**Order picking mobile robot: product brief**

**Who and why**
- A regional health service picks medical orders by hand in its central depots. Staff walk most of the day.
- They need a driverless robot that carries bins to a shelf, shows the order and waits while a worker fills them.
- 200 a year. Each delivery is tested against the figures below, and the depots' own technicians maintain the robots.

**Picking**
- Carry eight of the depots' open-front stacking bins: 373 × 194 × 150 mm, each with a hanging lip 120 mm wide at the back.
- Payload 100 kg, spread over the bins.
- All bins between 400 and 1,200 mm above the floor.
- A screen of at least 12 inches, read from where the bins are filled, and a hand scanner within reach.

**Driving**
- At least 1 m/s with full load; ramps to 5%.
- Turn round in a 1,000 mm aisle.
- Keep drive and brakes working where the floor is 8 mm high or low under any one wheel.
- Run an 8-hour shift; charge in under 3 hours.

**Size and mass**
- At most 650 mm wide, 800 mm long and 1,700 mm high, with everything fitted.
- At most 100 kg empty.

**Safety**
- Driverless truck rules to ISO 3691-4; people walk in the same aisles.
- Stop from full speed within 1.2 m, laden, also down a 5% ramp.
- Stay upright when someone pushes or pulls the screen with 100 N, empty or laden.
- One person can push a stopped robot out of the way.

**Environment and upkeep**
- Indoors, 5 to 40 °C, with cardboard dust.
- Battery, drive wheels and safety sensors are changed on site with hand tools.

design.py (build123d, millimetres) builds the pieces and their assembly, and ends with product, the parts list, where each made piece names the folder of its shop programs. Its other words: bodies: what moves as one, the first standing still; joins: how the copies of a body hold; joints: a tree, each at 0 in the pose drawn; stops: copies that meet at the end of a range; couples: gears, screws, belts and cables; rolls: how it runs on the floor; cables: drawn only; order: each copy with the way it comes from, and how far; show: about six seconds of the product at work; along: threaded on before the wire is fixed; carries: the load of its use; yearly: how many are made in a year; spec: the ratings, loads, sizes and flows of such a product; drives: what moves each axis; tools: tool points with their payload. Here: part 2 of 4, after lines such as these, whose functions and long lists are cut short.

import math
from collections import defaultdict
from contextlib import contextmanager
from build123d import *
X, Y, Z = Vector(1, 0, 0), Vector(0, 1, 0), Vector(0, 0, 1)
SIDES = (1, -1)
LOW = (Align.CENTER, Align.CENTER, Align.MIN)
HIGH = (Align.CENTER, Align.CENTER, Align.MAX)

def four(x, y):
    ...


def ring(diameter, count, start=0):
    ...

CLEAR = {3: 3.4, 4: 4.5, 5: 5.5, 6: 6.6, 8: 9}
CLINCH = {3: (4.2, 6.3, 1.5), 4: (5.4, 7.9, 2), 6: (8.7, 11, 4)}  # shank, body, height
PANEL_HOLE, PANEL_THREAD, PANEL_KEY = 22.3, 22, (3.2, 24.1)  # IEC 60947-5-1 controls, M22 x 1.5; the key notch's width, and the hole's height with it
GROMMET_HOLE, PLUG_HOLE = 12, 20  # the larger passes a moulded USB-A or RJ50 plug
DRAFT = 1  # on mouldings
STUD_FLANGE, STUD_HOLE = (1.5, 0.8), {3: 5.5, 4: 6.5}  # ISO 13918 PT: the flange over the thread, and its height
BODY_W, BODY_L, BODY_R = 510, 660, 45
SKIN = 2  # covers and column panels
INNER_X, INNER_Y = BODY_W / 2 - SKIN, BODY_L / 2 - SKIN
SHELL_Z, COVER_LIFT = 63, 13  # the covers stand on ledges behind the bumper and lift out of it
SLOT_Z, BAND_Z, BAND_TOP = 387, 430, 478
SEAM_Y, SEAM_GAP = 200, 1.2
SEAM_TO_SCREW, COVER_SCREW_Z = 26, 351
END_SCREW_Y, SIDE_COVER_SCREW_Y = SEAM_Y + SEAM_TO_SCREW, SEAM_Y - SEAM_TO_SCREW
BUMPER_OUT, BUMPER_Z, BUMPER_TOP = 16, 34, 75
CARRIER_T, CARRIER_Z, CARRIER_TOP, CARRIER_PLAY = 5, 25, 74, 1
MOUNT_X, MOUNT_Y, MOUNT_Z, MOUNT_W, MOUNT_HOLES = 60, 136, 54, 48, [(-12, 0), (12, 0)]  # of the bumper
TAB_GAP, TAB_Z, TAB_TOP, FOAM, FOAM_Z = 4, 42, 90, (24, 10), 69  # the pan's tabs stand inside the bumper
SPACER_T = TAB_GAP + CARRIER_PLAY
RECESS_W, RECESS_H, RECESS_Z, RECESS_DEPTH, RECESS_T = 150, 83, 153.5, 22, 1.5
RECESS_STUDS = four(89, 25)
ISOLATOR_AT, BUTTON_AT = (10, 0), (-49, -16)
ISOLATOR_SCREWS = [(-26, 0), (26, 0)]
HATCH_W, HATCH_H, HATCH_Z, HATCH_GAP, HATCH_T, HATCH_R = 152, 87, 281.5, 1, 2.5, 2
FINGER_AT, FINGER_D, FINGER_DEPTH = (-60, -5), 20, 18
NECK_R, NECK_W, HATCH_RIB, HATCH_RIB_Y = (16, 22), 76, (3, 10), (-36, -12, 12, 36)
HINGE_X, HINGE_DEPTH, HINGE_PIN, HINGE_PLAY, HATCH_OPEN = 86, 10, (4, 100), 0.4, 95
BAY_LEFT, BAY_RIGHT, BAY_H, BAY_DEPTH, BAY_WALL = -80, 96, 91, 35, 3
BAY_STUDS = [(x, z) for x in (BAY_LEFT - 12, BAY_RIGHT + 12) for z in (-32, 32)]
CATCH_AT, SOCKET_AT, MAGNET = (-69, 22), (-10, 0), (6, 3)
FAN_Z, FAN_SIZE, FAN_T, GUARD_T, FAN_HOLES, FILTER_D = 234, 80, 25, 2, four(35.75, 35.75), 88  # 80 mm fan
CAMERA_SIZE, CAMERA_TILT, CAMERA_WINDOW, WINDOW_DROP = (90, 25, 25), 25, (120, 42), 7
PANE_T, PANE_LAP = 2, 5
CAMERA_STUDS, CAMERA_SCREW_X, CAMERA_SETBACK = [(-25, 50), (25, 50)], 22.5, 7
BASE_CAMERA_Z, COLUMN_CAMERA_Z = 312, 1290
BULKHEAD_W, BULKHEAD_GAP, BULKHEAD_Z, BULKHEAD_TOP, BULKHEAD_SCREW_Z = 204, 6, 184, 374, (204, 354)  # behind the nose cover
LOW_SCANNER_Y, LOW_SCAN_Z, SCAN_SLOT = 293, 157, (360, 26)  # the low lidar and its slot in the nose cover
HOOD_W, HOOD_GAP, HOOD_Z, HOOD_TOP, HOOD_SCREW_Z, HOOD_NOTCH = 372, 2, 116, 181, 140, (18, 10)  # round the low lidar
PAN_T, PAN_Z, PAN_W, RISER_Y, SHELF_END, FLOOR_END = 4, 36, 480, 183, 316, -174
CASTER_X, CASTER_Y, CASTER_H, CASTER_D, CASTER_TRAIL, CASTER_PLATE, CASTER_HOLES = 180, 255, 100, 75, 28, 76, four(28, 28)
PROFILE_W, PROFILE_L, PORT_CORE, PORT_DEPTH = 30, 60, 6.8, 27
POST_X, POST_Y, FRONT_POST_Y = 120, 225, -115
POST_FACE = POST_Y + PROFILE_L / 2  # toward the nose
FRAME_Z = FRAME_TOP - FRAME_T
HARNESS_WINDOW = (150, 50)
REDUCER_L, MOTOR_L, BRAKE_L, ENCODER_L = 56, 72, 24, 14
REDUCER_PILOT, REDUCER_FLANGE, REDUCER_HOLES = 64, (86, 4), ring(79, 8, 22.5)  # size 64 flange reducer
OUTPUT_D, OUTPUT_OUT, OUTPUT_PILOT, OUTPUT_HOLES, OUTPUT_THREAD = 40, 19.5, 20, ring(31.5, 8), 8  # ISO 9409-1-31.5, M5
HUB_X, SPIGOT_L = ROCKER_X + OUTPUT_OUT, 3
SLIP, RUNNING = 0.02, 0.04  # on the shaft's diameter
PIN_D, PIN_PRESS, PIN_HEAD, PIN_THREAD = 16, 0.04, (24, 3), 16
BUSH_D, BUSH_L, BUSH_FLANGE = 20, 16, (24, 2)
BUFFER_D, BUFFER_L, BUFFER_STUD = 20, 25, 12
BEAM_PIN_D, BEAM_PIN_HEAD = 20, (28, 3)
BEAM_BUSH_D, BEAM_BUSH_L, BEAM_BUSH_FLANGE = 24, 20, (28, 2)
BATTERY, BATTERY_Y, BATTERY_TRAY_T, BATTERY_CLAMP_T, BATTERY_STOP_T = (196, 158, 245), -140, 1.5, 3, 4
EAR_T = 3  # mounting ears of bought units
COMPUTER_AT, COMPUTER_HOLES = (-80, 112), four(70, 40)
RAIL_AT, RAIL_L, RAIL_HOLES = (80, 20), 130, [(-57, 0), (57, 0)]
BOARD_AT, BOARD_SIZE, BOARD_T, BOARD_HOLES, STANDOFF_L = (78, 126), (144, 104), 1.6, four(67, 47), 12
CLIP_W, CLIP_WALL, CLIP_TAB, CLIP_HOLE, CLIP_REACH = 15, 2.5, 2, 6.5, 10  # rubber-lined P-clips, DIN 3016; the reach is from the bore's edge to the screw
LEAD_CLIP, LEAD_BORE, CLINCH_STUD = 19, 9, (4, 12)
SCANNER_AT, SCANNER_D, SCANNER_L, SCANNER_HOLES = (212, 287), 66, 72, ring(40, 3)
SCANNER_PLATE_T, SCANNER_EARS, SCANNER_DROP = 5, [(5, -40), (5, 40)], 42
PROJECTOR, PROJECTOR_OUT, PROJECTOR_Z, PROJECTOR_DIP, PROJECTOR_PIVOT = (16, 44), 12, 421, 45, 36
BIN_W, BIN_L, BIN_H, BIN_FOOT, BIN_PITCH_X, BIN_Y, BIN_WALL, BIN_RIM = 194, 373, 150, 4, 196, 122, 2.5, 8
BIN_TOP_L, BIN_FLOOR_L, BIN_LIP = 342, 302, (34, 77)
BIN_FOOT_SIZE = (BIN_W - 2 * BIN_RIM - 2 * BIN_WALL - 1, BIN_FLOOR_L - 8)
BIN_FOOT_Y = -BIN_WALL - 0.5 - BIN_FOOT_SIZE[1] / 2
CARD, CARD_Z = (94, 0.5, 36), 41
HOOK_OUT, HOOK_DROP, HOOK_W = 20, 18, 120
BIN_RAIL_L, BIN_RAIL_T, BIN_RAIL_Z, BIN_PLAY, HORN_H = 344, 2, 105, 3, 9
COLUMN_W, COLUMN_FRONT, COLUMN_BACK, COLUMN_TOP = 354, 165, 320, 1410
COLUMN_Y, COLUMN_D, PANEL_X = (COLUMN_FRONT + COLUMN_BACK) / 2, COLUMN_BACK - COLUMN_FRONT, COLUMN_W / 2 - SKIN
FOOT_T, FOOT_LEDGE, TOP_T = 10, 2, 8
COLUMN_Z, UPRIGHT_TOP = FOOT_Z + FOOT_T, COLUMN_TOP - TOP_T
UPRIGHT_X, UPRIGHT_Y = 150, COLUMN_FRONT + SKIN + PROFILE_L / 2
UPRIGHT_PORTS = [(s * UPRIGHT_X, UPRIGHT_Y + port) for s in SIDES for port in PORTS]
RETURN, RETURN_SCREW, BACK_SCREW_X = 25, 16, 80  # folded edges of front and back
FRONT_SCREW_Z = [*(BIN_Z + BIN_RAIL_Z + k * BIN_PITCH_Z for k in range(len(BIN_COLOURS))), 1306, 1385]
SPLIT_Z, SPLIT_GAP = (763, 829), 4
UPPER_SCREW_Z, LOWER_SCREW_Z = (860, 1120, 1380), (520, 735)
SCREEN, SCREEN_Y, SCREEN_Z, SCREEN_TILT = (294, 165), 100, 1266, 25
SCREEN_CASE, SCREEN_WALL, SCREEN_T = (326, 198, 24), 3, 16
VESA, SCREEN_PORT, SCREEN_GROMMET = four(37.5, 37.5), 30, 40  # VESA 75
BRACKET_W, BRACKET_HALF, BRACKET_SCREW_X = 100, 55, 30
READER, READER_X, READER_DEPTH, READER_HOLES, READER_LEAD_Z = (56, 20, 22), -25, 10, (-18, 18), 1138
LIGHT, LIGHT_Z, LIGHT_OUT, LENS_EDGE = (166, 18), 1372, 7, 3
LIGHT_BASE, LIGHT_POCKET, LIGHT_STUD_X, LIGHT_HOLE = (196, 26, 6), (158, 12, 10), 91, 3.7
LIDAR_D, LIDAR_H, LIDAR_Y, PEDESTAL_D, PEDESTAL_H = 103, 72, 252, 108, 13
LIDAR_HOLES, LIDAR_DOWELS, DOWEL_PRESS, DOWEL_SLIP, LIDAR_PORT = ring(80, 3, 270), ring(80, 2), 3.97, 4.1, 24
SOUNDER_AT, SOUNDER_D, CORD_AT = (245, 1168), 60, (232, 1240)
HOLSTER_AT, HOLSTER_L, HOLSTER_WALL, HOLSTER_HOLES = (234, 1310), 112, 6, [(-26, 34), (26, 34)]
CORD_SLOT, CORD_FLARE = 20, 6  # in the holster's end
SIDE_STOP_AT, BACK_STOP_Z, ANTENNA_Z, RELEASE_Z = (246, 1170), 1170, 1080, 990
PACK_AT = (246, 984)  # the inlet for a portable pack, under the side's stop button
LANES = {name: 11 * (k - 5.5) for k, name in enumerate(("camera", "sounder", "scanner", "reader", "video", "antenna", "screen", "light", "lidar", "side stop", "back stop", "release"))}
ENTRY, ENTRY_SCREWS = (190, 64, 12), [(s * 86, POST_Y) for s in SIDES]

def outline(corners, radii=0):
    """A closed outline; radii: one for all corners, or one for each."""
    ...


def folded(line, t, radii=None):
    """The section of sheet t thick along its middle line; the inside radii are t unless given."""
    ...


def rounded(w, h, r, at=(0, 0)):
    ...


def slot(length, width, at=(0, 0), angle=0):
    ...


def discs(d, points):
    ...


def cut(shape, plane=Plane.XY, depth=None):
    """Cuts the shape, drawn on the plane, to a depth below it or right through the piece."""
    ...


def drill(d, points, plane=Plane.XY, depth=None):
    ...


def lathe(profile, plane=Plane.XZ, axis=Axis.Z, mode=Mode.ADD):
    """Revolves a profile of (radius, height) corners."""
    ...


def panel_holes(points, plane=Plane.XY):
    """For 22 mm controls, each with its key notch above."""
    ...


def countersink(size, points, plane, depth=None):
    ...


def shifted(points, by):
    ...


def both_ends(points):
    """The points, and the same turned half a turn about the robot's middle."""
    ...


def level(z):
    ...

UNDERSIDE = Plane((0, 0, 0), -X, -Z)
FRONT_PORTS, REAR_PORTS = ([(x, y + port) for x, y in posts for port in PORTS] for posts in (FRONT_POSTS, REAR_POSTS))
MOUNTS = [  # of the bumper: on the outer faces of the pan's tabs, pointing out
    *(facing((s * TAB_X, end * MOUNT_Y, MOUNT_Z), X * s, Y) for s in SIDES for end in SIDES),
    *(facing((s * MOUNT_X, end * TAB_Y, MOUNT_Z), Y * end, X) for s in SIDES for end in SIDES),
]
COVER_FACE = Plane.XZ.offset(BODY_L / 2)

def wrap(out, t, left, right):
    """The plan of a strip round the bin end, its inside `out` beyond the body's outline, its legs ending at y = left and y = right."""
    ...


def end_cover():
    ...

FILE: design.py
def nose_openings(face):
    """The fan's vents and the camera's window."""
    for k in range(-3, 4):
        cut(slot(72 - 4 * k * k, 5, (0, FAN_Z + 9 * k)), face)
    cut(rounded(*CAMERA_WINDOW, 8, (0, BASE_CAMERA_Z - WINDOW_DROP)), face)


def make_nose_cover():
    """At the leading end, with the low lidar's slot; no lead goes to it."""
    with BuildPart() as cover:
        add(end_cover())
        nose_openings(COVER_FACE)
        cut(rounded(*SCAN_SLOT, 6, (0, LOW_SCAN_Z)), COVER_FACE)
    return cover.part


BULKHEAD_Y = INNER_Y - BULKHEAD_GAP
BULKHEAD_SCREWS, HOOD_SCREWS = [(s * POST_X, z) for z in BULKHEAD_SCREW_Z for s in SIDES], [(s * POST_X, HOOD_SCREW_Z) for s in SIDES]


def make_nose_bulkhead():
    """Carries fan and depth camera on the rear posts, close behind the nose cover."""
    half = SKIN / 2
    hat = [(POST_X + PROFILE_W / 2, POST_FACE + half), (BULKHEAD_W / 2, POST_FACE + half), (BULKHEAD_W / 2, BULKHEAD_Y - half)]
    with BuildPart() as bulkhead:
        extrude(level(BULKHEAD_Z) * folded(hat + [(-x, y) for x, y in hat[::-1]], SKIN), amount=BULKHEAD_TOP - BULKHEAD_Z, dir=Z)
        nose_openings(Plane.XZ)
        drill(CLEAR[4], shifted(FAN_HOLES, (0, FAN_Z)), Plane.XZ)
        drill(CLINCH_STUD[0], shifted(CAMERA_STUDS, (0, BASE_CAMERA_Z)), Plane.XZ)
        drill(CLEAR[5], BULKHEAD_SCREWS, Plane.XZ)
    return bulkhead.part


def make_lidar_hood():
    """Shuts the low lidar's slot off from the electrics."""
    half = SKIN / 2
    wall, front, side, low = POST_FACE + half, INNER_Y - HOOD_GAP, HOOD_W / 2, HOOD_Z
    with BuildPart() as hood:
        extrude(level(low) * folded([(-side, front), (-side, wall), (side, wall), (side, front)], SKIN), amount=HOOD_TOP - 3 * SKIN - low, dir=Z)
        extrude(Plane.YZ * folded([(wall, low), (wall, HOOD_TOP - half), (front, HOOD_TOP - half)], SKIN), amount=side - 2 * SKIN, both=True)
        cut(rounded(HOOD_NOTCH[0], 2 * HOOD_NOTCH[1], 6, (0, low)), Plane.XZ)
        drill(CLEAR[5], HOOD_SCREWS, Plane.XZ)
    return hood.part


def make_side_cover():
    with BuildPart() as cover:
        extrude(rounded(2 * SEAM_Y - SEAM_GAP, SLOT_Z - SHELL_Z, 0.5, (0, (SLOT_Z + SHELL_Z) / 2)), amount=SKIN)
        drill(CLEAR[5], [(s * SIDE_COVER_SCREW_Y, COVER_SCREW_Z) for s in SIDES])
    return cover.part


CARRIER_ENDS = (-MOUNT_Y - SEAM_GAP / 2, MOUNT_Y - SEAM_GAP / 2)  # left and right: the two halves meet on mounts
BUMPER_SCREWS = [mount * Pos(*hole, SPACER_T + CARRIER_T) for mount in MOUNTS for hole in MOUNT_HOLES]
CARRIER_SCREWS = [at for at in BUMPER_SCREWS if at.position.Y < CARRIER_ENDS[at.position.X > BODY_W / 2]]


def make_bumper_carrier():
    """Backs the safety edge round the bin end and past the right wheel; its twin takes the rest."""
    with BuildPart() as carrier:
        extrude(level(CARRIER_Z) * wrap(CARRIER_PLAY, CARRIER_T, *CARRIER_ENDS), amount=CARRIER_TOP - CARRIER_Z)
        for at in CARRIER_SCREWS:
            countersink(5, [(0, 0)], Plane(at), CARRIER_T)
        drill(GROMMET_HOLE, [(0, MOUNT_Z)], COVER_FACE)
    return carrier.part


def make_bumper_spacer():
    """Between a tab of the pan and the bumper; a cover stands on its upper edge."""
    with BuildPart() as spacer:
        extrude(rounded(MOUNT_W, 2 * (SHELL_Z - MOUNT_Z), 2), amount=SPACER_T)
        drill(CLEAR[5], MOUNT_HOLES)
    return spacer.part


def make_control_recess():
    """A folded box behind the cover; z = 0 is the cover's inner face, and z points out."""
    t = RECESS_T
    x, y, back, ear = RECESS_W / 2 + t / 2, RECESS_H / 2 + t / 2, SKIN - RECESS_DEPTH - t / 2, RECESS_STUDS[0][0] + 9
    with BuildPart() as recess:
        extrude(Plane.XZ * folded([(-ear, -t / 2), (-x, -t / 2), (-x, back), (x, back), (x, -t / 2), (ear, -t / 2)], t), amount=RECESS_H / 2 - 2 * t, both=True)
        extrude(Plane.YZ * folded([(-y, -0.3), (-y, back), (y, back), (y, -0.3)], t), amount=RECESS_W / 2 - 2 * t, both=True)
        panel_holes([BUTTON_AT])
        drill(PANEL_HOLE, [ISOLATOR_AT])
        drill(CLEAR[4], shifted(ISOLATOR_SCREWS, ISOLATOR_AT))
        drill(STUD_HOLE[4], RECESS_STUDS)
    return recess.part


HINGE_LINE = Plane((HINGE_X, 0, SKIN - HINGE_DEPTH), X, -Y)  # its y is the hatch's z
CATCH_DEPTH = 4
BAY_MIDDLE = ((BAY_RIGHT + BAY_LEFT) / 2, 0)


def bay_outside():
    width, depth = BAY_RIGHT - BAY_LEFT, BAY_DEPTH + BAY_WALL
    with BuildPart() as body:
        extrude(rounded(width + 2 * BAY_WALL, BAY_H + 2 * BAY_WALL, 6, BAY_MIDDLE), amount=-depth, taper=DRAFT)
        extrude(rounded(width + 42, BAY_H - 10, 6, BAY_MIDDLE), amount=-BAY_WALL)
        fillet(body.edges().group_by(Axis.Z)[0], 4)
        extrude(level(-depth) * discs(7.5, [CATCH_AT]), amount=depth - CATCH_DEPTH - MAGNET[1] - 2, taper=DRAFT, mode=Mode.SUBTRACT)
    return body.part


def bay_moulding():
    with BuildPart() as room:
        extrude(rounded(BAY_RIGHT - BAY_LEFT, BAY_H, 3, BAY_MIDDLE), amount=-BAY_DEPTH, taper=DRAFT)
        fillet(room.edges().group_by(Axis.Z)[0], 1.5)
        extrude(level(-BAY_DEPTH) * discs(12, [CATCH_AT]), amount=BAY_DEPTH - CATCH_DEPTH, taper=DRAFT, mode=Mode.SUBTRACT)
    with BuildPart() as bay:
        add(bay_outside())
        add(room.part, mode=Mode.SUBTRACT)
        drill(MAGNET[0] + 0.1, [CATCH_AT], level(-CATCH_DEPTH), MAGNET[1])
        panel_holes([SOCKET_AT])
        drill(STUD_HOLE[4], BAY_STUDS)
    return bay.part


def make_charge_bay():
    """Behind the hatch, with a hollow post for its catch; z = 0 is the cover's inner face, and z points out."""
    with BuildPart() as bay:
        add(bay_moulding())
        drill(HINGE_PIN[0], [(0, 0)], HINGE_LINE)
    return bay.part


def make_hatch():
    """A flush, ribbed door on a gooseneck, which swings it clear of the opening's edge; a fingertip hooks into its cup."""
    w, back = HATCH_W - 2 * HATCH_GAP, SKIN - HATCH_T
    root = HINGE_X - sum(NECK_R) / 2
    with BuildSketch() as neck:
        Circle(NECK_R[1])
        Circle(NECK_R[0], mode=Mode.SUBTRACT)
        add(outline([(0, 0), (-6, -30), (-30, -30), (-30, HINGE_DEPTH - HATCH_T + 0.5), (-14, HINGE_DEPTH - HATCH_T + 0.5)]), mode=Mode.INTERSECT)
        with Locations(Rot(0, 0, -107)):
            Rectangle(NECK_R[1] - 1, 4, align=(Align.MIN, Align.CENTER))
    with BuildPart() as hatch:
        extrude(level(back) * rounded(w, HATCH_H - 2 * HATCH_GAP, HATCH_R + HATCH_GAP), amount=HATCH_T)
        cut(outline([(w / 2 - 2, back), (w / 2, back), (w / 2, back + 1.8)]), Plane.XZ)
        extrude(HINGE_LINE * neck.sketch, amount=NECK_W / 2, both=True)
        for y in HATCH_RIB_Y:
            extrude(Plane.XZ.offset(y) * outline([(-50, back), (-50, back - 3), (root, back - HATCH_RIB[1]), (root, back)]), amount=HATCH_RIB[0] / 2, both=True)
        extrude(HINGE_LINE * discs(9, [(0, 0)]), amount=BAY_H / 2 - HINGE_PLAY, both=True)
        drill(HINGE_PIN[0] + 0.3, [(0, 0)], HINGE_LINE)
        extrude(level(back) * discs(10, [CATCH_AT]), amount=-CATCH_DEPTH - back)
        drill(MAGNET[0] + 0.1, [CATCH_AT], level(MAGNET[1] - CATCH_DEPTH), MAGNET[1])
        extrude(level(back) * discs(FINGER_D + 9, [FINGER_AT]), amount=-FINGER_DEPTH)
        drill(FINGER_D + 5, [FINGER_AT], level(back), FINGER_DEPTH - 2)
        drill(FINGER_D, [FINGER_AT], level(SKIN), HATCH_T)
    return hatch.part


CAMERA_PLANE = Plane((0, 0, -CAMERA_SETBACK), X, Z.rotate(Axis.X, CAMERA_TILT))  # the lens face, behind a panel's inner face
CAMERA_BACK = CAMERA_PLANE.offset(-CAMERA_SIZE[2])


def make_camera_bracket():
    """Hangs a depth camera behind a window, looking down; z = 0 is the panel's inner face."""
    low, high = (CAMERA_BACK.from_local_coords((0, v, -SKIN / 2)) for v in (-12, 20))
    knee = high.Y + (-SKIN / 2 - high.Z) * 0.1
    with BuildPart() as bracket:
        extrude(Plane.YZ * folded([(low.Y, low.Z), (high.Y, high.Z), (knee, -SKIN / 2), (CAMERA_STUDS[0][1] + 9, -SKIN / 2)], SKIN), amount=36, both=True)
        drill(CLEAR[3], [(s * CAMERA_SCREW_X, 0) for s in SIDES], CAMERA_BACK, 2 * SKIN)
        cut(rounded(16, 10, 2), CAMERA_BACK, 2 * SKIN)
        drill(STUD_HOLE[4], CAMERA_STUDS, Plane.XY, SKIN)
    return bracket.part


def make_camera_pane():
    """Bonded over a camera's window, against dust and fingers."""
    with BuildPart() as pane:
        extrude(rounded(*(size + 2 * PANE_LAP for size in CAMERA_WINDOW), 8 + PANE_LAP), amount=PANE_T)
    return pane.part


# ---------------------------------------------------------------- column

BACK_SCREWS = [(s * BACK_SCREW_X, COLUMN_BACK - RETURN_SCREW) for s in SIDES]
SIDE_SCREW_Y = (COLUMN_FRONT + RETURN_SCREW, COLUMN_BACK - RETURN_SCREW)
SCREEN_PLANE = Plane((0, SCREEN_Y, SCREEN_Z), X, (-Y).rotate(Axis.X, -SCREEN_TILT))
SCREEN_BACK = SCREEN_PLANE.offset(-SCREEN_CASE[2])
BRACKET_LOW, BRACKET_HIGH = (SCREEN_BACK.from_local_coords((0, s * BRACKET_HALF, -SKIN / 2)) for s in (-1, 1))
BRACKET_HEEL = BRACKET_LOW.Z - (COLUMN_FRONT - SKIN / 2 - BRACKET_LOW.Y) * math.tan(math.radians(SCREEN_TILT))
BRACKET_SCREWS = [(s * BRACKET_SCREW_X, round(z)) for z in (BRACKET_HEEL - 13, BRACKET_HIGH.Z + 14) for s in SIDES]
SCREEN_LEAD_Z = 1233


def make_foot_plate():
    with BuildPart() as plate:
        extrude(rounded(COLUMN_W + 2 * FOOT_LEDGE, COLUMN_D + 2 * FOOT_LEDGE, 6, (0, COLUMN_Y)), amount=FOOT_T)
        cut(rounded(*HARNESS_WINDOW, 20, (0, POST_Y)))
        drill(CLEAR[8], REAR_PORTS)
        countersink(8, UPRIGHT_PORTS, UNDERSIDE)
        drill(4, ENTRY_SCREWS)
    return plate.part


def make_top_plate():
    with BuildPart() as plate:
        extrude(rounded(2 * PANEL_X - 0.6, COLUMN_D, 4, (0, COLUMN_Y)), amount=TOP_T)
        countersink(8, UPRIGHT_PORTS, level(TOP_T))
        countersink(4, BACK_SCREWS, level(TOP_T))
        drill(CLEAR[4], shifted(LIDAR_HOLES, (0, LIDAR_Y)))
        drill(DOWEL_PRESS, shifted(LIDAR_DOWELS, (0, LIDAR_Y)))
        drill(LIDAR_PORT, [(0, LIDAR_Y)])
    return plate.part

def pedestal_profile():
    r = PEDESTAL_D / 2
    return [(r - 3, PEDESTAL_H), (r, PEDESTAL_H - 3), (r, 0)]


def make_lidar_pedestal():
    with BuildPart() as pedestal:
        lathe([(LIDAR_PORT / 2, PEDESTAL_H), *pedestal_profile(), (LIDAR_PORT / 2, 0)])
        drill(CLEAR[4], LIDAR_HOLES)
        drill(DOWEL_SLIP, LIDAR_DOWELS)
    return pedestal.part


def column_channel(face, inward, bottom, top):
    """A panel with its outer face at y = face and a folded edge down each side, for the side panels' nuts."""
    x, y = PANEL_X - SKIN / 2, face + inward * SKIN / 2
    with BuildPart() as channel:
        extrude(level(bottom) * folded([(-x, face + inward * RETURN), (-x, y), (x, y), (x, face + inward * RETURN)], SKIN), amount=top - bottom)
        drill(CLINCH[4][0], [(face + inward * RETURN_SCREW, z) for z in (*LOWER_SCREW_Z, *UPPER_SCREW_Z)], Plane.YZ)
    return channel.part


def make_column_front():
    with BuildPart() as front:
        add(column_channel(COLUMN_FRONT, 1, COLUMN_Z + 0.6, UPRIGHT_TOP - 0.6))
        cut(slot(LIGHT[0] + 0.6, LIGHT[1] + 0.6, (0, LIGHT_Z)), Plane.XZ)
        drill(CLEAR[5], [(s * UPRIGHT_X, z) for z in FRONT_SCREW_Z for s in SIDES], Plane.XZ)
        drill(CLEAR[4], BRACKET_SCREWS, Plane.XZ)
        drill(SCREEN_GROMMET, [(0, SCREEN_LEAD_Z)], Plane.XZ)
        drill(PLUG_HOLE, [(READER_X, READER_LEAD_Z)], Plane.XZ)
    return front.part


def make_column_back():
    """Hangs on the top plate and the side panels' screws; with it off, all in the column is reached."""
    y, half, lip, bottom = COLUMN_BACK - SKIN / 2, SKIN / 2, COLUMN_BACK - RETURN, COLUMN_Z + 1
    with BuildPart() as back:
        add(column_channel(COLUMN_BACK, -1, bottom + 2 * SKIN + 0.5, UPRIGHT_TOP - 2 * SKIN - 0.5))
        extrude(Plane.YZ * folded([(lip, bottom + half), (y, bottom + half), (y, UPRIGHT_TOP - half), (lip, UPRIGHT_TOP - half)], SKIN), amount=PANEL_X - 3 * SKIN, both=True)
        drill(CLINCH[4][0], BACK_SCREWS, level(UPRIGHT_TOP), SKIN)
        cut(rounded(*CAMERA_WINDOW, 8, (0, COLUMN_CAMERA_Z - WINDOW_DROP)), Plane.XZ)
        panel_holes([(0, z) for z in (BACK_STOP_Z, ANTENNA_Z, RELEASE_Z)], Plane.XZ)
    return back.part


def side_panel(front_z, back_z, screws):
    """Drawn in the robot's y and z, between heights at its front and its back edge."""
    front, back = COLUMN_FRONT + 3, COLUMN_BACK - 3
    with BuildPart() as panel:
        extrude(outline([(front, front_z[0]), (back, back_z[0]), (back, back_z[1]), (front, front_z[1])], 1.5), amount=SKIN)
        drill(CLEAR[4], [(y, z) for y in SIDE_SCREW_Y for z in screws])
    return panel.part


def upper_panel():
    return side_panel(*((z + SPLIT_GAP / 2, COLUMN_TOP) for z in SPLIT_Z), UPPER_SCREW_Z)


def make_scanner_panel():
    with BuildPart() as panel:
        add(upper_panel())
        panel_holes([SOUNDER_AT])
        drill(PLUG_HOLE, [CORD_AT])
        drill(CLEAR[4], shifted(HOLSTER_HOLES, HOLSTER_AT))
    return panel.part


def make_stop_panel():
    with BuildPart() as panel:
        add(upper_panel())
        panel_holes([SIDE_STOP_AT, PACK_AT])
    return panel.part


def make_service_panel():
    """The white panel under the slanted seam; it comes off by itself."""
    return side_panel(*((COLUMN_Z + 0.5, z - SPLIT_GAP / 2) for z in SPLIT_Z), LOWER_SCREW_Z)


def make_bin_rail():
    """The bins' rear lips hook over it, each in a notch that holds it sideways; the origin is on the column's face, between its screws."""
    half, leg, seat = BIN_RAIL_T / 2, BIN_Y + HOOK_OUT - 5 - COLUMN_FRONT, BIN_H - BIN_FOOT - BIN_WALL - BIN_PLAY - BIN_RAIL_Z
    w, top = (HOOK_W + BIN_PLAY) / 2, seat + HORN_H
    side = [(w, seat), (w, top - 3), (w + 3, top)]
    with BuildPart() as rail:
        extrude(Plane.YZ * folded([(-half, -10), (-half, 16), (leg, 16), (leg, top)], BIN_RAIL_T), amount=BIN_RAIL_L / 2, both=True)
        for s in SIDES:
            cut(outline(shifted(side + [(-x, z) for x, z in side[::-1]], (s * BIN_PITCH_X / 2, 0))), Plane.XZ)
        drill(CLEAR[5], [(s * UPRIGHT_X, 0) for s in SIDES], Plane.XZ)
    return rail.part


def make_screen_bracket():
    y = COLUMN_FRONT - SKIN / 2
    line = [(y, BRACKET_HEEL - 22), (y, BRACKET_HEEL), (BRACKET_LOW.Y, BRACKET_LOW.Z), (BRACKET_HIGH.Y, BRACKET_HIGH.Z), (y, BRACKET_HIGH.Z), (y, BRACKET_HIGH.Z + 23)]
    with BuildPart() as bracket:
        extrude(Plane.YZ * folded(line, SKIN), amount=BRACKET_W / 2, both=True)
        drill(CLEAR[4], VESA, SCREEN_BACK, SKIN + 1)
        drill(SCREEN_PORT, [(0, 0)], SCREEN_BACK, SKIN + 1)
        drill(CLINCH[4][0], BRACKET_SCREWS, Plane.XZ.offset(SKIN - COLUMN_FRONT), SKIN)
    return bracket.part


READER_PLANE = Plane((READER_X, READER_DEPTH * math.tan(math.radians(DRAFT)) - SCREEN_CASE[1] / 2, -READER_DEPTH), X, (-Y).rotate(Axis.X, DRAFT))  # under the screen housing
READER_INSIDE = Plane(READER_PLANE.offset(-SCREEN_WALL).origin, X, -READER_PLANE.z_dir)


def screen_outside():
    w, h, depth = SCREEN_CASE
    with BuildPart() as body:
        extrude(rounded(w, h, 8), amount=-depth, taper=DRAFT)
        fillet(body.edges().group_by(Axis.Z)[0], 4.5)
    return body.part


def screen_moulding():
    w, h, depth = SCREEN_CASE
    with BuildPart() as room:
        extrude(rounded(w - 2 * SCREEN_WALL, h - 2 * SCREEN_WALL, 5), amount=SCREEN_WALL - depth, taper=DRAFT)
        fillet(room.edges().group_by(Axis.Z)[0], 1.5)
    with BuildPart() as housing:
        add(screen_outside())
        add(room.part, mode=Mode.SUBTRACT)
        extrude(level(SCREEN_WALL - depth) * discs(9, VESA), amount=depth - SCREEN_WALL - SCREEN_T, taper=DRAFT)
        fillet(housing.edges(Select.LAST).filter_by(GeomType.CIRCLE).group_by(Axis.Z)[0], 1.5)
        for x, y in VESA:
            extrude(level(-SCREEN_T) * discs(CLEAR[4] + 0.2, [(x, y)]), amount=SCREEN_T - depth, taper=DRAFT / 2, mode=Mode.SUBTRACT)
        drill(SCREEN_PORT, [(0, 0)])
    return housing.part


def make_screen_housing():
    """z = 0 is the glass."""
    with BuildPart() as housing:
        add(screen_moulding())
        countersink(3, [(x, 0) for x in READER_HOLES], READER_INSIDE, SCREEN_WALL + 1)
    return housing.part


def make_diffuser():
    """z = 0 is the column front's inner face; the lens stands out through it."""
    with BuildPart() as diffuser:
        extrude(rounded(*LIGHT_BASE[:2], 4), amount=-LIGHT_BASE[2])
        extrude(slot(*LIGHT), amount=SKIN + LIGHT_OUT)
        fillet(diffuser.edges().group_by(Axis.Z)[-1], LENS_EDGE)
        cut(slot(*LIGHT_POCKET[:2]), level(LIGHT_POCKET[2] - LIGHT_BASE[2]), LIGHT_POCKET[2])
        drill(STUD_HOLE[3], [(s * LIGHT_STUD_X, 0) for s in SIDES])
    return diffuser.part


def make_light_board():
    with BuildPart() as board:
        extrude(rounded(*LIGHT_BASE[:2], 0), amount=BOARD_T)
        drill(LIGHT_HOLE, [(s * LIGHT_STUD_X, 0) for s in SIDES])
    return board.part


def make_holster():
    """A forked shelf with cheeks, x out from the column; the cord passes in at its open end, the scanner's grip drops through it, and its head lies on both jaws."""
    jaw = [(80, CORD_SLOT / 2), (HOLSTER_L - CORD_FLARE, CORD_SLOT / 2), (HOLSTER_L + CORD_FLARE, CORD_SLOT / 2 + CORD_FLARE)]
    with BuildPart() as holster:
        extrude(Plane.XZ * outline([(0, -4), (HOLSTER_L, -4), (HOLSTER_L, 6), (30, 20), (10, 44), (0, 44)], [0, 3, 3, 10, 3, 0]), amount=36, both=True)
        extrude(rounded(140, 160, 0, (70, 0)) - rounded(176, 72, 24, (24, 0)), amount=50, both=True, mode=Mode.SUBTRACT)
        cut(rounded(118, 64, 20, (49, 0)) & rounded(130, 80, 0, (65 + HOLSTER_WALL, 0)), level(50), 50)
        cut(rounded(50, 34, 12, (80, 0)))
        cut(outline(jaw + [(x, -y) for x, y in jaw[::-1]], [0, CORD_FLARE, 0, 0, CORD_FLARE, 0]))
        drill(CLEAR[4], HOLSTER_HOLES, Plane.YZ)
    return holster.part


# ---------------------------------------------------------------- standard parts

SOCKET_HEAD = {3: (5.5, 2.5), 4: (7, 3), 5: (8.5, 4), 6: (10, 5), 8: (13, 6)}  # head, key
BUTTON_HEAD = {3: (5.7, 1.65, 2), 4: (7.6, 2.2, 2.5), 5: (9.5, 2.75, 3), 6: (10.5, 3.3, 4)}  # head, height, key
NUT = {3: (5.5, 2.4, 4), 4: (7, 3.2, 5), 6: (10, 5.2, 7), 8: (13, 6.8, 9.2)}  # across flats, height, height with nylon insert
FLANGE_NUT = {4: (7, 4.6, 10)}  # across flats, height, flange


def hexagon(across):
    with BuildSketch() as sketch:
        RegularPolygon(across / 2, 6, major_radius=False)
    return sketch.face()


def shank(d, length):
    return [(0, -length), (0.4 * d, -length), (d / 2, 0.1 * d - length)]


def cap_screw(d, length):
    head, key = SOCKET_HEAD[d]
    with BuildPart() as screw:
        lathe([*shank(d, length), (d / 2, 0), (head / 2, 0), (head / 2, 0.9 * d), (head / 2 - 0.1 * d, d), (0, d)])
        cut(hexagon(key), level(d), 0.55 * d)
    return screw.part


def button_screw(d, length):
    head, height, key = BUTTON_HEAD[d]
    with BuildPart() as screw:
        lathe([*shank(d, length), (d / 2, 0), (head / 2, 0), (head / 2, 0.15 * height), (0.43 * head, 0.5 * height), (0.22 * head, height), (0, height)])
        cut(hexagon(key), level(height), 0.6 * height)
    return screw.part


def sunk_screw(d, length):
    with BuildPart() as screw:
        lathe([*shank(d, length), (d / 2, -0.62 * d), (1.12 * d, 0), (0, 0)])
        cut(hexagon(0.63 * d), Plane.XY, 0.44 * d)
    return screw.part


def hex_bolt(d, length):
    with BuildPart() as bolt:
        lathe([*shank(d, length), (d / 2, 0), (0, 0)])
        extrude(hexagon(NUT[d][0]), amount=0.66 * d)
    return bolt.part


def nut(d, locking=True):
    across, height, collar = NUT[d]
    with BuildPart() as part:
        extrude(hexagon(across), amount=height)
        if locking:
            lathe([(0, height), (0.47 * across, height), (0.4 * across, collar), (0, collar)])
        drill(d, [(0, 0)])
    return part.part


def sleeve(d, bore, length):
    with BuildPart() as part:
        Cylinder(d / 2, length, align=LOW)
        if bore:
            drill(bore, [(0, 0)])
    return part.part


def weld_stud(d, length):
    with BuildPart() as stud:
        Cylinder((d + STUD_FLANGE[0]) / 2, STUD_FLANGE[1], align=LOW)
        Cylinder(d / 2, length, align=LOW)
    return stud.part


def flange_nut(d):
    across, height, flange = FLANGE_NUT[d]
    with BuildPart() as part:
        extrude(hexagon(across), amount=height)
        lathe([(0, 0), (flange / 2, 0), (flange / 2, 0.6), (across / 2, 1.4), (0, 1.4)])
        drill(d, [(0, 0)])
    return part.part


def clinch_nut(d):
    pilot, body, height = CLINCH[d]
    with BuildPart() as part:
        lathe([(d / 2, -0.9), (pilot / 2, -0.9), (pilot / 2, 0), (body / 2, 0), (body / 2, height), (d / 2, height)])
    return part.part


def make_t_nut():
    """For an 8 mm slot, where its sprung ball keeps it in place; z = 0 is the profile's face."""
    with BuildPart() as part:
        extrude(Plane.XZ * outline([(-3.9, -0.8), (-3.9, -2.2), (-7.5, -2.2), (-7.5, -4.7), (-4, -8.2), (4, -8.2), (7.5, -4.7), (7.5, -2.2), (3.9, -2.2), (3.9, -0.8)]), amount=8, both=True)
        with Locations((0, 5.5, -7.5)):
            Sphere(1.5)
        drill(5, [(0, 0)])
    return part.part


def make_panel_nut():
    with BuildPart() as part:
        extrude(hexagon(27), amount=5)
        drill(PANEL_THREAD, [(0, 0)])
    return part.part


def grommet(wall, hole=GROMMET_HOLE, bore=6, split=False):
    """A split one is laid round a lead that has its plugs on."""
    r, way = hole / 2, bore / 2
    with BuildPart() as part:
        lathe([(way, 1.5), (r + 2, 1.5), (r + 2, 0), (r, 0), (r, -wall), (r + 0.8, -wall), (r - 0.5, -wall - 2.5), (way, -wall - 2.5)])
        if split:
            cut(rounded(0.2, hole, 0, (0, -r)))
    return part.part


def make_foam_pad():
    """As fitted: squeezed from 3 mm, behind a cover or under the battery's clamp."""
    with BuildPart() as pad:
        Box(*FOAM, TAB_GAP - SKIN, align=LOW)
    return pad.part


def make_cable_entry():
    with BuildPart() as plate:
        extrude(rounded(*ENTRY[:2], 6, (0, POST_Y)), amount=ENTRY[2])
        drill(5, [(x, POST_Y) for x in LANES.values()])
        drill(CLEAR[4], ENTRY_SCREWS)
    return plate.part


def p_clip(bore):
    """The origin is its screw, on the face that carries it; its eye lies along x, on the -y side."""
    r, reach = bore / 2 + CLIP_WALL, bore / 2 + CLIP_REACH
    with BuildPart() as clip:
        extrude(Plane.YZ * discs(2 * r, [(-reach, r)]), amount=CLIP_W / 2, both=True)
        extrude(outline([(-CLIP_W / 2, -reach), (CLIP_W / 2, -reach), (CLIP_W / 2, CLIP_HOLE), (-CLIP_W / 2, CLIP_HOLE)], [0, 0, 4, 4]), amount=CLIP_TAB)
        drill(bore, [(-reach, r)], Plane.YZ)
        drill(CLIP_HOLE, [(0, 0)])
    return clip.part


def make_lead_clip():
    """Its eye lies along x, and is drawn latched shut."""
    eye = [(0, LEAD_BORE / 2 + CLIP_WALL)]
    with BuildPart() as clip:
        extrude(rounded(LEAD_CLIP, LEAD_CLIP, 2), amount=CLIP_TAB)
        extrude(Plane.YZ * discs(LEAD_BORE + 3, eye), amount=4, both=True)
        drill(LEAD_BORE, eye, Plane.YZ)
    return clip.part


def make_hinge_pin():
    """Headed hinge pin; the knurl under its head, which holds it in the bay, is drawn plain"""
    with BuildPart() as pin:
        Cylinder(3.5, 1.5, align=HIGH)
        Cylinder(HINGE_PIN[0] / 2, HINGE_PIN[1], align=LOW)
    return pin.part


def flanged_bush(bore, d, length, flange):
    with BuildPart() as bush:
        r, rim, t = (d + PIN_PRESS) / 2, flange[0] / 2, flange[1]
        lathe([(bore / 2, t), (rim, t), (rim, 0), (r, 0), (r, t + 0.5 - length), (r - 0.5, t - length), (bore / 2, t - length)])
    return bush.part


def make_bush():
    return flanged_bush(PIN_D, BUSH_D, BUSH_L, BUSH_FLANGE)


def make_beam_bush():
    return flanged_bush(BEAM_PIN_D, BEAM_BUSH_D, BEAM_BUSH_L, BEAM_BUSH_FLANGE)


def make_buffer():
    with BuildPart() as buffer:
        lathe([(0, -BUFFER_STUD), (3, -BUFFER_STUD), (3, 0), (BUFFER_D / 2, 0), (BUFFER_D / 2, BUFFER_L - 2), (BUFFER_D / 2 - 2, BUFFER_L), (0, BUFFER_L)])
    return buffer.part


# ---------------------------------------------------------------- gearmotor and casters
# The gearmotor's z = 0 is its mounting face; its leads leave toward +y.

MOTOR_Z, BRAKE_Z, ENCODER_Z = -REDUCER_L, -REDUCER_L - MOTOR_L, -REDUCER_L - MOTOR_L - BRAKE_L
GLANDS = {"motor": (38, MOTOR_Z - MOTOR_L / 2), "brake": (35, BRAKE_Z - BRAKE_L / 2), "encoder": (32, ENCODER_Z - ENCODER_L / 2)}


def gland(lead, d):
    reach, z = GLANDS[lead]
    extrude(Plane.XZ.offset(-reach) * discs(d, [(0, z)]), amount=12)


def make_reducer_housing():
    """Its own taper roller bearings carry the wheel."""
    pilot, flange, t, nose, bore = (REDUCER_PILOT - SLIP) / 2, REDUCER_FLANGE[0] / 2, REDUCER_FLANGE[1], OUTPUT_OUT - 3, OUTPUT_D / 2 + 0.05
    with BuildPart() as housing:
        lathe([(0, nose), (pilot - 2, nose), (pilot - 2, 7), (pilot, 6), (pilot, 0), (flange, 0), (flange, -t), (pilot, -t), (pilot, MOTOR_Z), (0, MOTOR_Z)])
        extrude(level(MOTOR_Z) * rounded(60, 60, 6), amount=18)
        lathe([(0, nose), (bore, nose), (bore, 5.1), (25.05, 5.1), (25.05, -40.1), (7.05, -40.1), (7.05, MOTOR_Z), (0, MOTOR_Z)], mode=Mode.SUBTRACT)
        drill(CLEAR[4], REDUCER_HOLES, Plane.XY, t)
    return housing.part


def make_reducer_output():
    pilot, floor = OUTPUT_PILOT / 2, OUTPUT_OUT - SPIGOT_L - 1
    with BuildPart() as output:
        lathe([(0, floor), (pilot, floor), (pilot, OUTPUT_OUT), (OUTPUT_D / 2, OUTPUT_OUT), (OUTPUT_D / 2, 5), (25, 5), (25, -40), (7.5, -40), (7.5, -24), (0, -24)])
        drill(5, OUTPUT_HOLES, level(OUTPUT_OUT), OUTPUT_THREAD)
    return output.part


def make_motor_stator():
    with BuildPart() as stator:
        extrude(level(MOTOR_Z) * rounded(60, 60, 6), amount=-8)
        extrude(level(MOTOR_Z) * outline(both_ends([(30, -20), (30, 20), (20, 30), (-20, 30)])), amount=-MOTOR_L)
        gland("motor", 14)
        lathe([(0, MOTOR_Z), (7.05, MOTOR_Z), (7.05, MOTOR_Z - 9.9), (16.5, MOTOR_Z - 9.9), (16.5, BRAKE_Z + 9.9), (4.05, BRAKE_Z + 9.9), (4.05, BRAKE_Z), (0, BRAKE_Z)], mode=Mode.SUBTRACT)
    return stator.part


def make_motor_rotor():
    with BuildPart() as rotor:
        lathe([(0, -25), (7, -25), (7, MOTOR_Z - 10), (16, MOTOR_Z - 10), (16, BRAKE_Z + 10), (4, BRAKE_Z + 10), (4, ENCODER_Z - 7), (0, ENCODER_Z - 7)])
    return rotor.part


def make_motor_brake():
    with BuildPart() as brake:
        extrude(level(BRAKE_Z) * discs(58, [(0, 0)]), amount=-BRAKE_L)
        gland("brake", 9)
        drill(8.1, [(0, 0)])
    return brake.part


def make_motor_encoder():
    with BuildPart() as encoder:
        extrude(level(ENCODER_Z) * discs(50, [(0, 0)]), amount=-ENCODER_L)
        gland("encoder", 9)
        drill(9, [(0, 0)], level(ENCODER_Z), 8)
    return encoder.part


CASTER_PLATE_T, CASTER_RACE, CASTER_TREAD = 4, 14, 26
CASTER_AXLE = (0, -CASTER_TRAIL, CASTER_D / 2 - CASTER_H)


def make_caster_plate():
    with BuildPart() as plate:
        extrude(rounded(CASTER_PLATE, CASTER_PLATE, 8), amount=-CASTER_PLATE_T)
        lathe([(0, 0), (28, 0), (28, -CASTER_RACE), (6, -CASTER_RACE), (6, -CASTER_RACE - 4.1), (10, -CASTER_RACE - 4.1), (10, -CASTER_RACE - 7), (0, -CASTER_RACE - 7)])
        drill(CLEAR[8], CASTER_HOLES)
    return plate.part


def make_caster_fork():
    _, y, z = CASTER_AXLE
    top, gap = -CASTER_RACE - 0.05, CASTER_TREAD / 2 + 0.2
    with BuildPart() as fork:
        extrude(level(top) * discs(58, [(0, 0)]), amount=-4)
        leg = outline([(23, top - 2), (-23, top - 2), (y - 14, z - 10), (y + 8, z - 10)], [0, 0, 8, 8])
        for s in SIDES:
            extrude(Plane.YZ.offset(s * gap) * leg, amount=3, dir=X * s)
        extrude(Plane.YZ * discs(10, [(y, z)]), amount=gap + 6, both=True)
        drill(12.1, [(0, 0)], level(top), 4)
    return fork.part


def make_caster_wheel():
    r, w = CASTER_D / 2, CASTER_TREAD / 2
    with BuildPart() as wheel:
        half = [(5.05, w), (12, w), (14, w - 4), (26, w - 4), (28, w), (r, w)]
        revolve(Plane.XZ * outline(half + [(u, -v) for u, v in half[::-1]], [0] * 5 + [4, 4] + [0] * 5), Axis.Z)
    return wheel.part


# ---------------------------------------------------------------- bought electrics
# Each unit: its case, and where its sockets stand on the case's top.

SOCKET_H = 6
RAIL_H = 7.5
UNITS = {
    "battery": (BATTERY, {"plus": (48, -25), "minus": (16, 25), "charge": (78, -25), "board": (73, 14), "bus": (50, 25)}),
    "fuse": ((60, 28, 24), {"in": (-18, 0), "out": (18, 0)}),
    "branches": ((60, 28, 24), dict(zip(("battery", "socket", "board", "isolator"), four(18, 7)))),
    "contactor": ((40, 56, 68), {"a": (0, -18), "b": (0, 18), "coil": (12, 0)}),
    "resistor": ((64, 28, 24), {"a": (-22, 0), "b": (22, 0)}),
    "driver": ((128, 97, 31), {"plus": (52, -25), "minus": (52, 20), "left motor": (-35, -25), "right motor": (10, -25), "left encoder": (-15, 0), "right encoder": (25, 0), "bus": (35, 35),
                               "logic": (15, 35), "resistor": (-55, -38), "drive stop": (28, -40), "speed": (42, -40)}),
    "router": ((100, 76, 28), {"net": (30, -20), "antenna": (-20, 25)}),
    "computer": ((128, 120, 52), {"power": (50, -50), "bus": (30, -50), "net": (10, -50), "imu": (-10, -50), "base camera": (-50, 50), "column camera": (-30, 50), "sounder": (-10, 50), "scanner": (10, 50), "reader": (30, 50), "screen": (50, 50)}),
    "imu": ((32, 26, 14), {"data": (0, 0)}),
    "safety": ((68, 90, 90), {name: (22 - 22 * (k % 3), 36 - 18 * (k // 3)) for k, name in enumerate((
        "nose lidar", "low lidar", "nose edge", "coil 2", "back stop", "side stop", "coil 1", "power", "net", "charging", "reset", "service lidar", "service edge", "speed", "drive stop"))}),
    "switch": ((30, 90, 70), {name: (0, 36 - 18 * k) for k, name in enumerate(("lidar", "router", "power", "safety", "computer"))}),
}


def cased(unit, holes=(), screw=4):
    (w, d, h), sockets = UNITS[unit]
    with BuildPart() as case:
        extrude(rounded(w, d, 3), amount=h)
        if holes:
            reach_x, reach_y = (2 * max(p[k] for p in holes) + 12 for k in (0, 1))
            extrude(rounded(max(reach_x, 20), max(reach_y, 20), 3), amount=EAR_T)
            drill(CLEAR[screw], holes)
        for at in sockets.values():
            extrude(level(h) * rounded(11, 11, 2, at), amount=SOCKET_H)
    return case.part


def make_battery():
    """With a hand hold in each side."""
    with BuildPart() as battery:
        add(cased("battery"))
        for s in SIDES:
            cut(slot(110, 26, (0, BATTERY[2] - 55)), Plane((s * BATTERY[0] / 2, 0, 0), Y * s, X * s), 20)
    return battery.part


def make_computer():
    (w, d, h), _ = UNITS["computer"]
    with BuildPart() as computer:
        add(cased("computer", COMPUTER_HOLES))
        for k in range(-4, 5):
            cut(rounded(w, 5, 0, (0, 9 * k)), level(h), 12)
    return computer.part


def rail_unit(unit):
    """Clips on a 35 mm top-hat rail, whose top is z = 0."""
    w = UNITS[unit][0][0]
    with BuildPart() as case:
        add(cased(unit))
        for s in SIDES:
            extrude(Plane.YZ * outline([(s * 17.55, 0), (s * 22, 0), (s * 22, -3), (s * 17.55, -3), (s * 16.9, -1.05), (s * 17.55, -1.05)]), amount=w / 2 - 4, both=True)
    return case.part


def make_din_rail():
    """Top-hat rail 35 x 7.5, EN 60715."""
    top = RAIL_H - 0.5
    with BuildPart() as rail:
        extrude(Plane.YZ * folded([(-17.5, top), (-13, top), (-13, 0.5), (13, 0.5), (13, top), (17.5, top)], 1), amount=RAIL_L / 2, both=True)
        drill(CLEAR[4], RAIL_HOLES)
    return rail.part


def make_static_strap():
    with BuildPart() as strap:
        extrude(Plane.YZ * folded([(10, -1), (-16, -1), (-44, 1 - PAN_Z), (-64, 1 - PAN_Z)], 2, [10, 10]), amount=8, both=True)
        drill(CLEAR[4], [(0, 0)])
    return strap.part


def make_fan():
    with BuildPart() as fan:
        extrude(rounded(FAN_SIZE, FAN_SIZE, 4), amount=-FAN_T)
        drill(FAN_SIZE - 5, [(0, 0)])
        extrude(level(-3) * discs(32, [(0, 0)]), amount=3 - FAN_T)
        for k in range(2):
            extrude(level(-FAN_T) * Rot(0, 0, 90 * k) * rounded(FAN_SIZE - 2, 4, 0), amount=2)
        for k in range(7):
            extrude(Rot(0, 0, 360 * k / 7) * (Plane.YZ.offset(12) * outline([(-7, -20), (-5.5, -20), (7, -5), (5.5, -5)])), amount=23)
        drill(CLEAR[4], FAN_HOLES)
    return fan.part


def make_fan_guard():
    with BuildPart() as guard:
        extrude(rounded(FAN_SIZE, FAN_SIZE, 4), amount=-GUARD_T)
        for d in (75, 59, 43):
            cut(discs(d, [(0, 0)]) - discs(d - 12, [(0, 0)]) - rounded(FAN_SIZE, 3, 0) - rounded(3, FAN_SIZE, 0))
        drill(CLEAR[4], FAN_HOLES)
    return guard.part


def make_filter_pad():
    """As fitted: squeezed from 8 mm between the bulkhead's vents and the cover's."""
    return sleeve(FILTER_D, 0, BULKHEAD_GAP)


def make_depth_camera():
    w, h, depth = CAMERA_SIZE
    with BuildPart() as camera:
        extrude(slot(w, h), amount=-depth)
        drill(9, [(-30, 0), (-8, 0), (20, 0), (33, 0)], Plane.XY, 1)
        drill(3, [(s * CAMERA_SCREW_X, 0) for s in SIDES], level(6 - depth), 6)
    return camera.part


# ---------------------------------------------------------------- panel controls: z = 0 is the panel's face, z points out

BARREL_L = 12
ISOLATOR_SHAFT, ISOLATOR_SQUARE, ISOLATOR_THREAD = (9, 28), 6, 7


def panel_part(head, behind):
    """A head in front, an M22 barrel with a lug for the panel's notch, and a slimmer body with its plug behind."""
    r = PANEL_THREAD / 2
    with BuildPart() as part:
        lathe([(0, -behind), (r - 2, -behind), (r - 2, -BARREL_L), (r, -BARREL_L), (r, 0), *head])
        extrude(rounded(PANEL_KEY[0] - 0.2, 3, 0, (0, r)), amount=-1.4)
    return part.part


def make_stop_body():
    return panel_part([(26, 0), (26, 1.5), (14, 2), (14, 8), (0, 8)], 36)


def make_stop_head():
    with BuildPart() as head:
        lathe([(0, 8), (11, 8), (11, 12), (20, 14), (20, 19), (15, 22), (0, 23)])
    return head.part


def make_power_button():
    return panel_part([(14, 0), (13.5, 2), (9, 2), (9, 1.2), (8.5, 1.2), (8.5, 2.5), (0, 2.5)], 30)


def make_brake_release():
    return panel_part([(15, 0), (15, 10), (12, 10), (12, 4), (11.5, 4), (11.5, 8), (0, 8)], 26)


def make_pack_inlet():
    """Feeds the brake release from a portable pack when the battery is out."""
    return panel_part([(14, 0), (14, 2), (10, 2), (10, 6), (7, 6), (7, 2), (0, 2)], 26)


def make_charge_socket():
    return panel_part([(16, 0), (16, 3), (13, 3), (13, 12), (10, 12), (10, 3), (0, 3)], 26)


def make_antenna():
    return panel_part([(38, 0), (38, 6), (32, 13), (0, 15)], 18)


def make_sounder():
    with BuildPart() as sounder:
        add(panel_part([(SOUNDER_D / 2, 0), (SOUNDER_D / 2, 2), (SOUNDER_D / 2 - 3, 4), (0, 4)], 24))
        drill(2.5, [*ring(14, 6), *ring(28, 10)], level(4), 2)
    return sounder.part


def make_isolator_plate():
    r, bore = PANEL_THREAD / 2, ISOLATOR_SHAFT[0] / 2 + 0.05
    with BuildPart() as plate:
        lathe([(bore, -BARREL_L), (r, -BARREL_L), (r, 0), (32, 0), (32, 7), (29, 10), (5.05, 10), (5.05, 6), (7.05, 6), (7.05, 2.9), (bore, 2.9)])
        drill(4, ISOLATOR_SCREWS, level(ISOLATOR_THREAD), ISOLATOR_THREAD)
    return plate.part


def make_isolator_hasp():
    """Under the plate, for a padlock."""
    with BuildPart() as hasp:
        extrude(level(4) * (rounded(16, 16, 5, (0, -32)) - discs(64, [(0, 0)])), amount=3)
        drill(4, [(0, -36)])
    return hasp.part


def make_isolator_knob():
    """Its shaft ends in a square, which turns the block's rotor."""
    r, length = ISOLATOR_SHAFT[0] / 2, ISOLATOR_SHAFT[1]
    with BuildPart() as knob:
        lathe([(0, -BARREL_L), (r, -BARREL_L), (r, 3), (7, 3), (7, 5.9), (5, 5.9), (5, 10.05), (21, 10.05), (20, 15), (0, 15)])
        extrude(rounded(ISOLATOR_SQUARE, ISOLATOR_SQUARE, 0), amount=-length)
        extrude(level(15) * slot(38, 12, angle=90), amount=12, taper=6)
    return knob.part


ISOLATOR_BLOCK, ISOLATOR_ROTOR = (42, 58, 52), (26, 12, 46)  # the rotor's diameter, and its ends behind the panel
ISOLATOR_TERMINALS = {"in": (-15, -40), "out": (15, -40), "board": (0, -26)}  # across, and depth behind the panel


def make_isolator_block():
    """Two screws through its ears and the panel hold it to the plate, and both against turning."""
    (w, h, depth), (d, near, far) = ISOLATOR_BLOCK, ISOLATOR_ROTOR
    with BuildPart() as block:
        extrude(rounded(w, h, 5), amount=-depth)
        extrude(slot(2 * ISOLATOR_SCREWS[1][0] + 14, 14), amount=-EAR_T)
        drill(CLEAR[4], ISOLATOR_SCREWS)
        drill(PANEL_HOLE, [(0, 0)], Plane.XY, near)
        drill(d + 0.1, [(0, 0)], level(0.05 - near), far - near + 0.1)
        for at in ISOLATOR_TERMINALS.values():
            extrude(Plane.XZ.offset(-h / 2) * rounded(11, 11, 2, at), amount=-3)
    return block.part


def make_isolator_rotor():
    d, near, far = ISOLATOR_ROTOR
    with BuildPart() as rotor:
        extrude(level(-far) * discs(d, [(0, 0)]), amount=far - near)
        cut(rounded(ISOLATOR_SQUARE + 0.05, ISOLATOR_SQUARE + 0.05, 0), Plane.XY, ISOLATOR_SHAFT[1])
    return rotor.part


# ---------------------------------------------------------------- sensors, screen, bins and bumper

SCANNER_PLUG = (SCANNER_D / 2 + 14, -12)


def make_plane_lidar():
    """Hangs by its base, z = 0; the plug points along +x."""
    r, hood = SCANNER_D / 2, BAND_Z - 2 - FRAME_Z + SCANNER_PLATE_T
    with BuildPart() as lidar:
        lathe([(0, 0), (r, 0), (r, hood + 2), (r - 2, hood), (r - 4, 3 - SCANNER_L), (r - 7, -SCANNER_L), (0, -SCANNER_L)])
        extrude(Plane.YZ.offset(SCANNER_PLUG[0]) * discs(12, [(0, SCANNER_PLUG[1])]), amount=-20)
        drill(4, SCANNER_HOLES, Plane.XY, 9)
    return lidar.part

def make_projector():
    """Its pivot is the origin, and it shines along -y."""
    side, length = PROJECTOR
    with BuildPart() as projector:
        extrude(Plane.XZ.offset(PROJECTOR_PIVOT) * rounded(side, side, 2), amount=-length)
        drill(11, [(0, 0)], Plane.XZ.offset(PROJECTOR_PIVOT), 1.5)
        drill(4, [(0, 0)], Plane.YZ.offset(side / 2), 8)
    return projector.part


LIDAR_WINDOW = (16, 54)


def make_lidar_base():
    with BuildPart() as base:
        Cylinder(LIDAR_D / 2, LIDAR_WINDOW[0], align=LOW)
        extrude(discs(14, [(0, 0)]), amount=-8)
        drill(4, LIDAR_HOLES, level(10), 10)
        drill(DOWEL_SLIP, LIDAR_DOWELS, level(6), 6)
    return base.part


def make_lidar_window():
    with BuildPart() as window:
        extrude(level(LIDAR_WINDOW[0]) * discs(LIDAR_D - 3, [(0, 0)]), amount=LIDAR_WINDOW[1] - LIDAR_WINDOW[0])
    return window.part


def make_lidar_cap():
    r = LIDAR_D / 2
    with BuildPart() as cap:
        revolve(Plane.XZ * outline([(0, LIDAR_WINDOW[1]), (r, LIDAR_WINDOW[1]), (r - 2, LIDAR_H), (0, LIDAR_H)], [0, 0, 9, 0]), Axis.Z)
    return cap.part


def make_touchscreen():
    w, h = (size - 2 * SCREEN_WALL - 1.2 for size in SCREEN_CASE[:2])
    with BuildPart() as screen:
        extrude(rounded(w, h, 5), amount=-SCREEN_T)
        cut(rounded(SCREEN[0] + 2.4, SCREEN[1] + 2.4, 0), Plane.XY, 1.5)
        drill(4, VESA, level(9 - SCREEN_T), 9)
    return screen.part


def make_screen_glass():
    with BuildPart() as glass:
        extrude(rounded(*SCREEN, 0), amount=-1.5)
    return glass.part


def make_code_reader():
    w, d, h = READER
    with BuildPart() as reader:
        extrude(Plane.XZ * outline([(-w / 2, 0), (w / 2, 0), (w / 2 - 5, h), (5 - w / 2, h)], [0, 0, 8, 8]), amount=d / 2, both=True)
        cut(slot(34, 10, (0, h / 2 + 1)), Plane.XZ.offset(1 - d / 2), 1)
        drill(3, [(x, 0) for x in READER_HOLES], level(7), 7)
    return reader.part


GRIP_END = (96, 0, -72)


def make_hand_scanner():
    """Lies on z = 0 with its window toward -x and its grip down."""
    head = [(14, 56, 34, 9), (36, 60, 44, 12), (66, 58, 50, 15), (92, 50, 46, 16), (106, 30, 34, 12)]  # x, width, height, upper corners
    shoulder = 6  # the lower corners
    grip = [(78, 12, 40, 30), (83, -12, 36, 28), (90, -45, 36, 30), (GRIP_END[0], GRIP_END[2], 30, 26)]  # x, z, length, width
    with BuildPart() as scanner:
        loft([Plane.YZ.offset(x) * outline([(-w / 2, 0), (w / 2, 0), (w / 2, h), (-w / 2, h)], [shoulder, shoulder, r, r]) for x, w, h, r in head])
        loft([level(z) * rounded(l, w, 11, (x, 0)) for x, z, l, w in grip])
        extrude(Plane.XZ * outline([(59, 4), (70, 4), (72, -22), (63, -16)], [0, 0, 2, 2]), amount=6, both=True)
    return scanner.part


def make_bin():
    """Open-front stacking bin; the origin is under the middle of its back."""
    low, lip = BIN_LIP
    w, inner = BIN_W / 2, BIN_W / 2 - BIN_RIM - BIN_WALL
    side = [(0, BIN_FOOT), (0, BIN_H), (-BIN_TOP_L, BIN_H), (-BIN_L, lip), (-BIN_L, low), (-BIN_FLOOR_L, BIN_FOOT)]
    room = [(-BIN_WALL, BIN_FOOT + BIN_WALL), (-BIN_WALL, BIN_H + 1), (-BIN_L - 1, BIN_H + 1), (-BIN_L - 1, lip), (BIN_WALL - BIN_L, lip), (BIN_WALL - BIN_L, low + 2), (-BIN_FLOOR_L, BIN_FOOT + BIN_WALL)]
    rib = 12 - BIN_TOP_L
    fields = ([(-4, BIN_FOOT + 4), (-4, BIN_H - 4), (rib + 4, BIN_H - 4), (rib + 4, low - 15), (-BIN_FLOOR_L + 1, BIN_FOOT + 4)],
              [(rib, low - 13), (rib, BIN_H - 4), (3 - BIN_TOP_L, BIN_H - 4), (4 - BIN_L, lip - 1), (4 - BIN_L, low + 3)])
    hook, holder = BIN_H - BIN_FOOT, Plane.XZ.offset(BIN_L)
    with BuildPart() as tub:
        extrude(Plane.YZ * outline(side, [0, 0, 5, 0, 5, 0]), amount=w, both=True)
        extrude(Plane.YZ * outline(room), amount=inner, both=True, mode=Mode.SUBTRACT)
        for s in SIDES:
            for field in fields:
                extrude(Plane.YZ.offset(s * w) * outline(field), amount=BIN_RIM, dir=X * -s, mode=Mode.SUBTRACT)
        extrude(rounded(*BIN_FOOT_SIZE, 10, (0, BIN_FOOT_Y)), amount=BIN_FOOT)
        cut(rounded(BIN_FOOT_SIZE[0] - 8, BIN_FOOT_SIZE[1] - 8, 6, (0, BIN_FOOT_Y)), level(BIN_FOOT), BIN_FOOT)
        lip_section = [(0, hook), (HOOK_OUT, hook), (HOOK_OUT, hook - HOOK_DROP), (HOOK_OUT - BIN_WALL, hook - HOOK_DROP), (HOOK_OUT - BIN_WALL, hook - BIN_WALL), (0, hook - BIN_WALL)]
        extrude(Plane.YZ * outline(lip_section), amount=HOOK_W / 2, both=True)  # hanging lip
        extrude(holder * rounded(CARD[0] + 4, CARD[2] + 1, 0, (0, CARD_Z + CARD[2] / 2 - 1.5)), amount=1.6)
        cut(rounded(CARD[0] + 0.4, CARD[2], 0, (0, CARD_Z + CARD[2] / 2)), holder.offset(CARD[1] + 0.2), CARD[1] + 0.2)
        cut(rounded(CARD[0] - 3, CARD[2], 0, (0, CARD_Z + CARD[2] / 2 + 1.5)), holder.offset(1.6), 1.6)
    return tub.part


def make_label_card():
    with BuildPart() as card:
        Box(*CARD, align=LOW)
    return card.part


def make_safety_edge():
    """Rubber switch strip along one half of the bumper."""
    back = CARRIER_PLAY + CARRIER_T
    out, height = BUMPER_OUT - back, BUMPER_TOP - BUMPER_Z
    x, y, (left, right) = BODY_W / 2 + back, BODY_L / 2 + back, CARRIER_ENDS
    section = outline([(0, 0), (out - 4, 0), (out, 5), (out, height - 8), (out - 6, height), (0, height)], [0, 2, 3, 4, 3, 0])
    with BuildLine() as path:
        FilletPolyline((x, right), (x, -y), (-x, -y), (-x, left), radius=BODY_R + back)
    with BuildPart() as edge:
        sweep(Plane((x, right, 0), X, -Y) * section, path.wire())
    return edge.part


# ---------------------------------------------------------------- where each copy goes, in the order of assembly
# Screws in tapped metal and clinch nuts, and the buffers' plain nuts, go on with medium threadlocker; other nuts have a nylon insert or a serrated flange
# Screws that pass through the screen housing or the band have a dry nylon patch instead, as liquid threadlocker cracks PC-ABS and ABS

PLACES, BODIES, JOINS, ORDER, JOINTS = defaultdict(list), defaultdict(list, frame=[]), [], [], []
benches = [ORDER]


def xyz(vector):
    return [round(v, 4) + 0 for v in vector]


def way_of(place):
    return Plane(place).z_dir


def copies(piece, places, body="frame"):
    first = len(PLACES[piece])
    PLACES[piece] += places
    names = [f"{piece}-{first + k + 1}" for k in range(len(places))]
    BODIES[body] += names
    return names


def step(names, way=None, travel=None):
    benches[-1].append({"put": names, "from": xyz(way), "travel": travel} if way else {"put": names})


def put(piece, place, way=None, travel=None, body="frame"):
    """One copy, coming from that way."""
    names = copies(piece, [place], body)
    step(names, way, travel)
    return names[0]
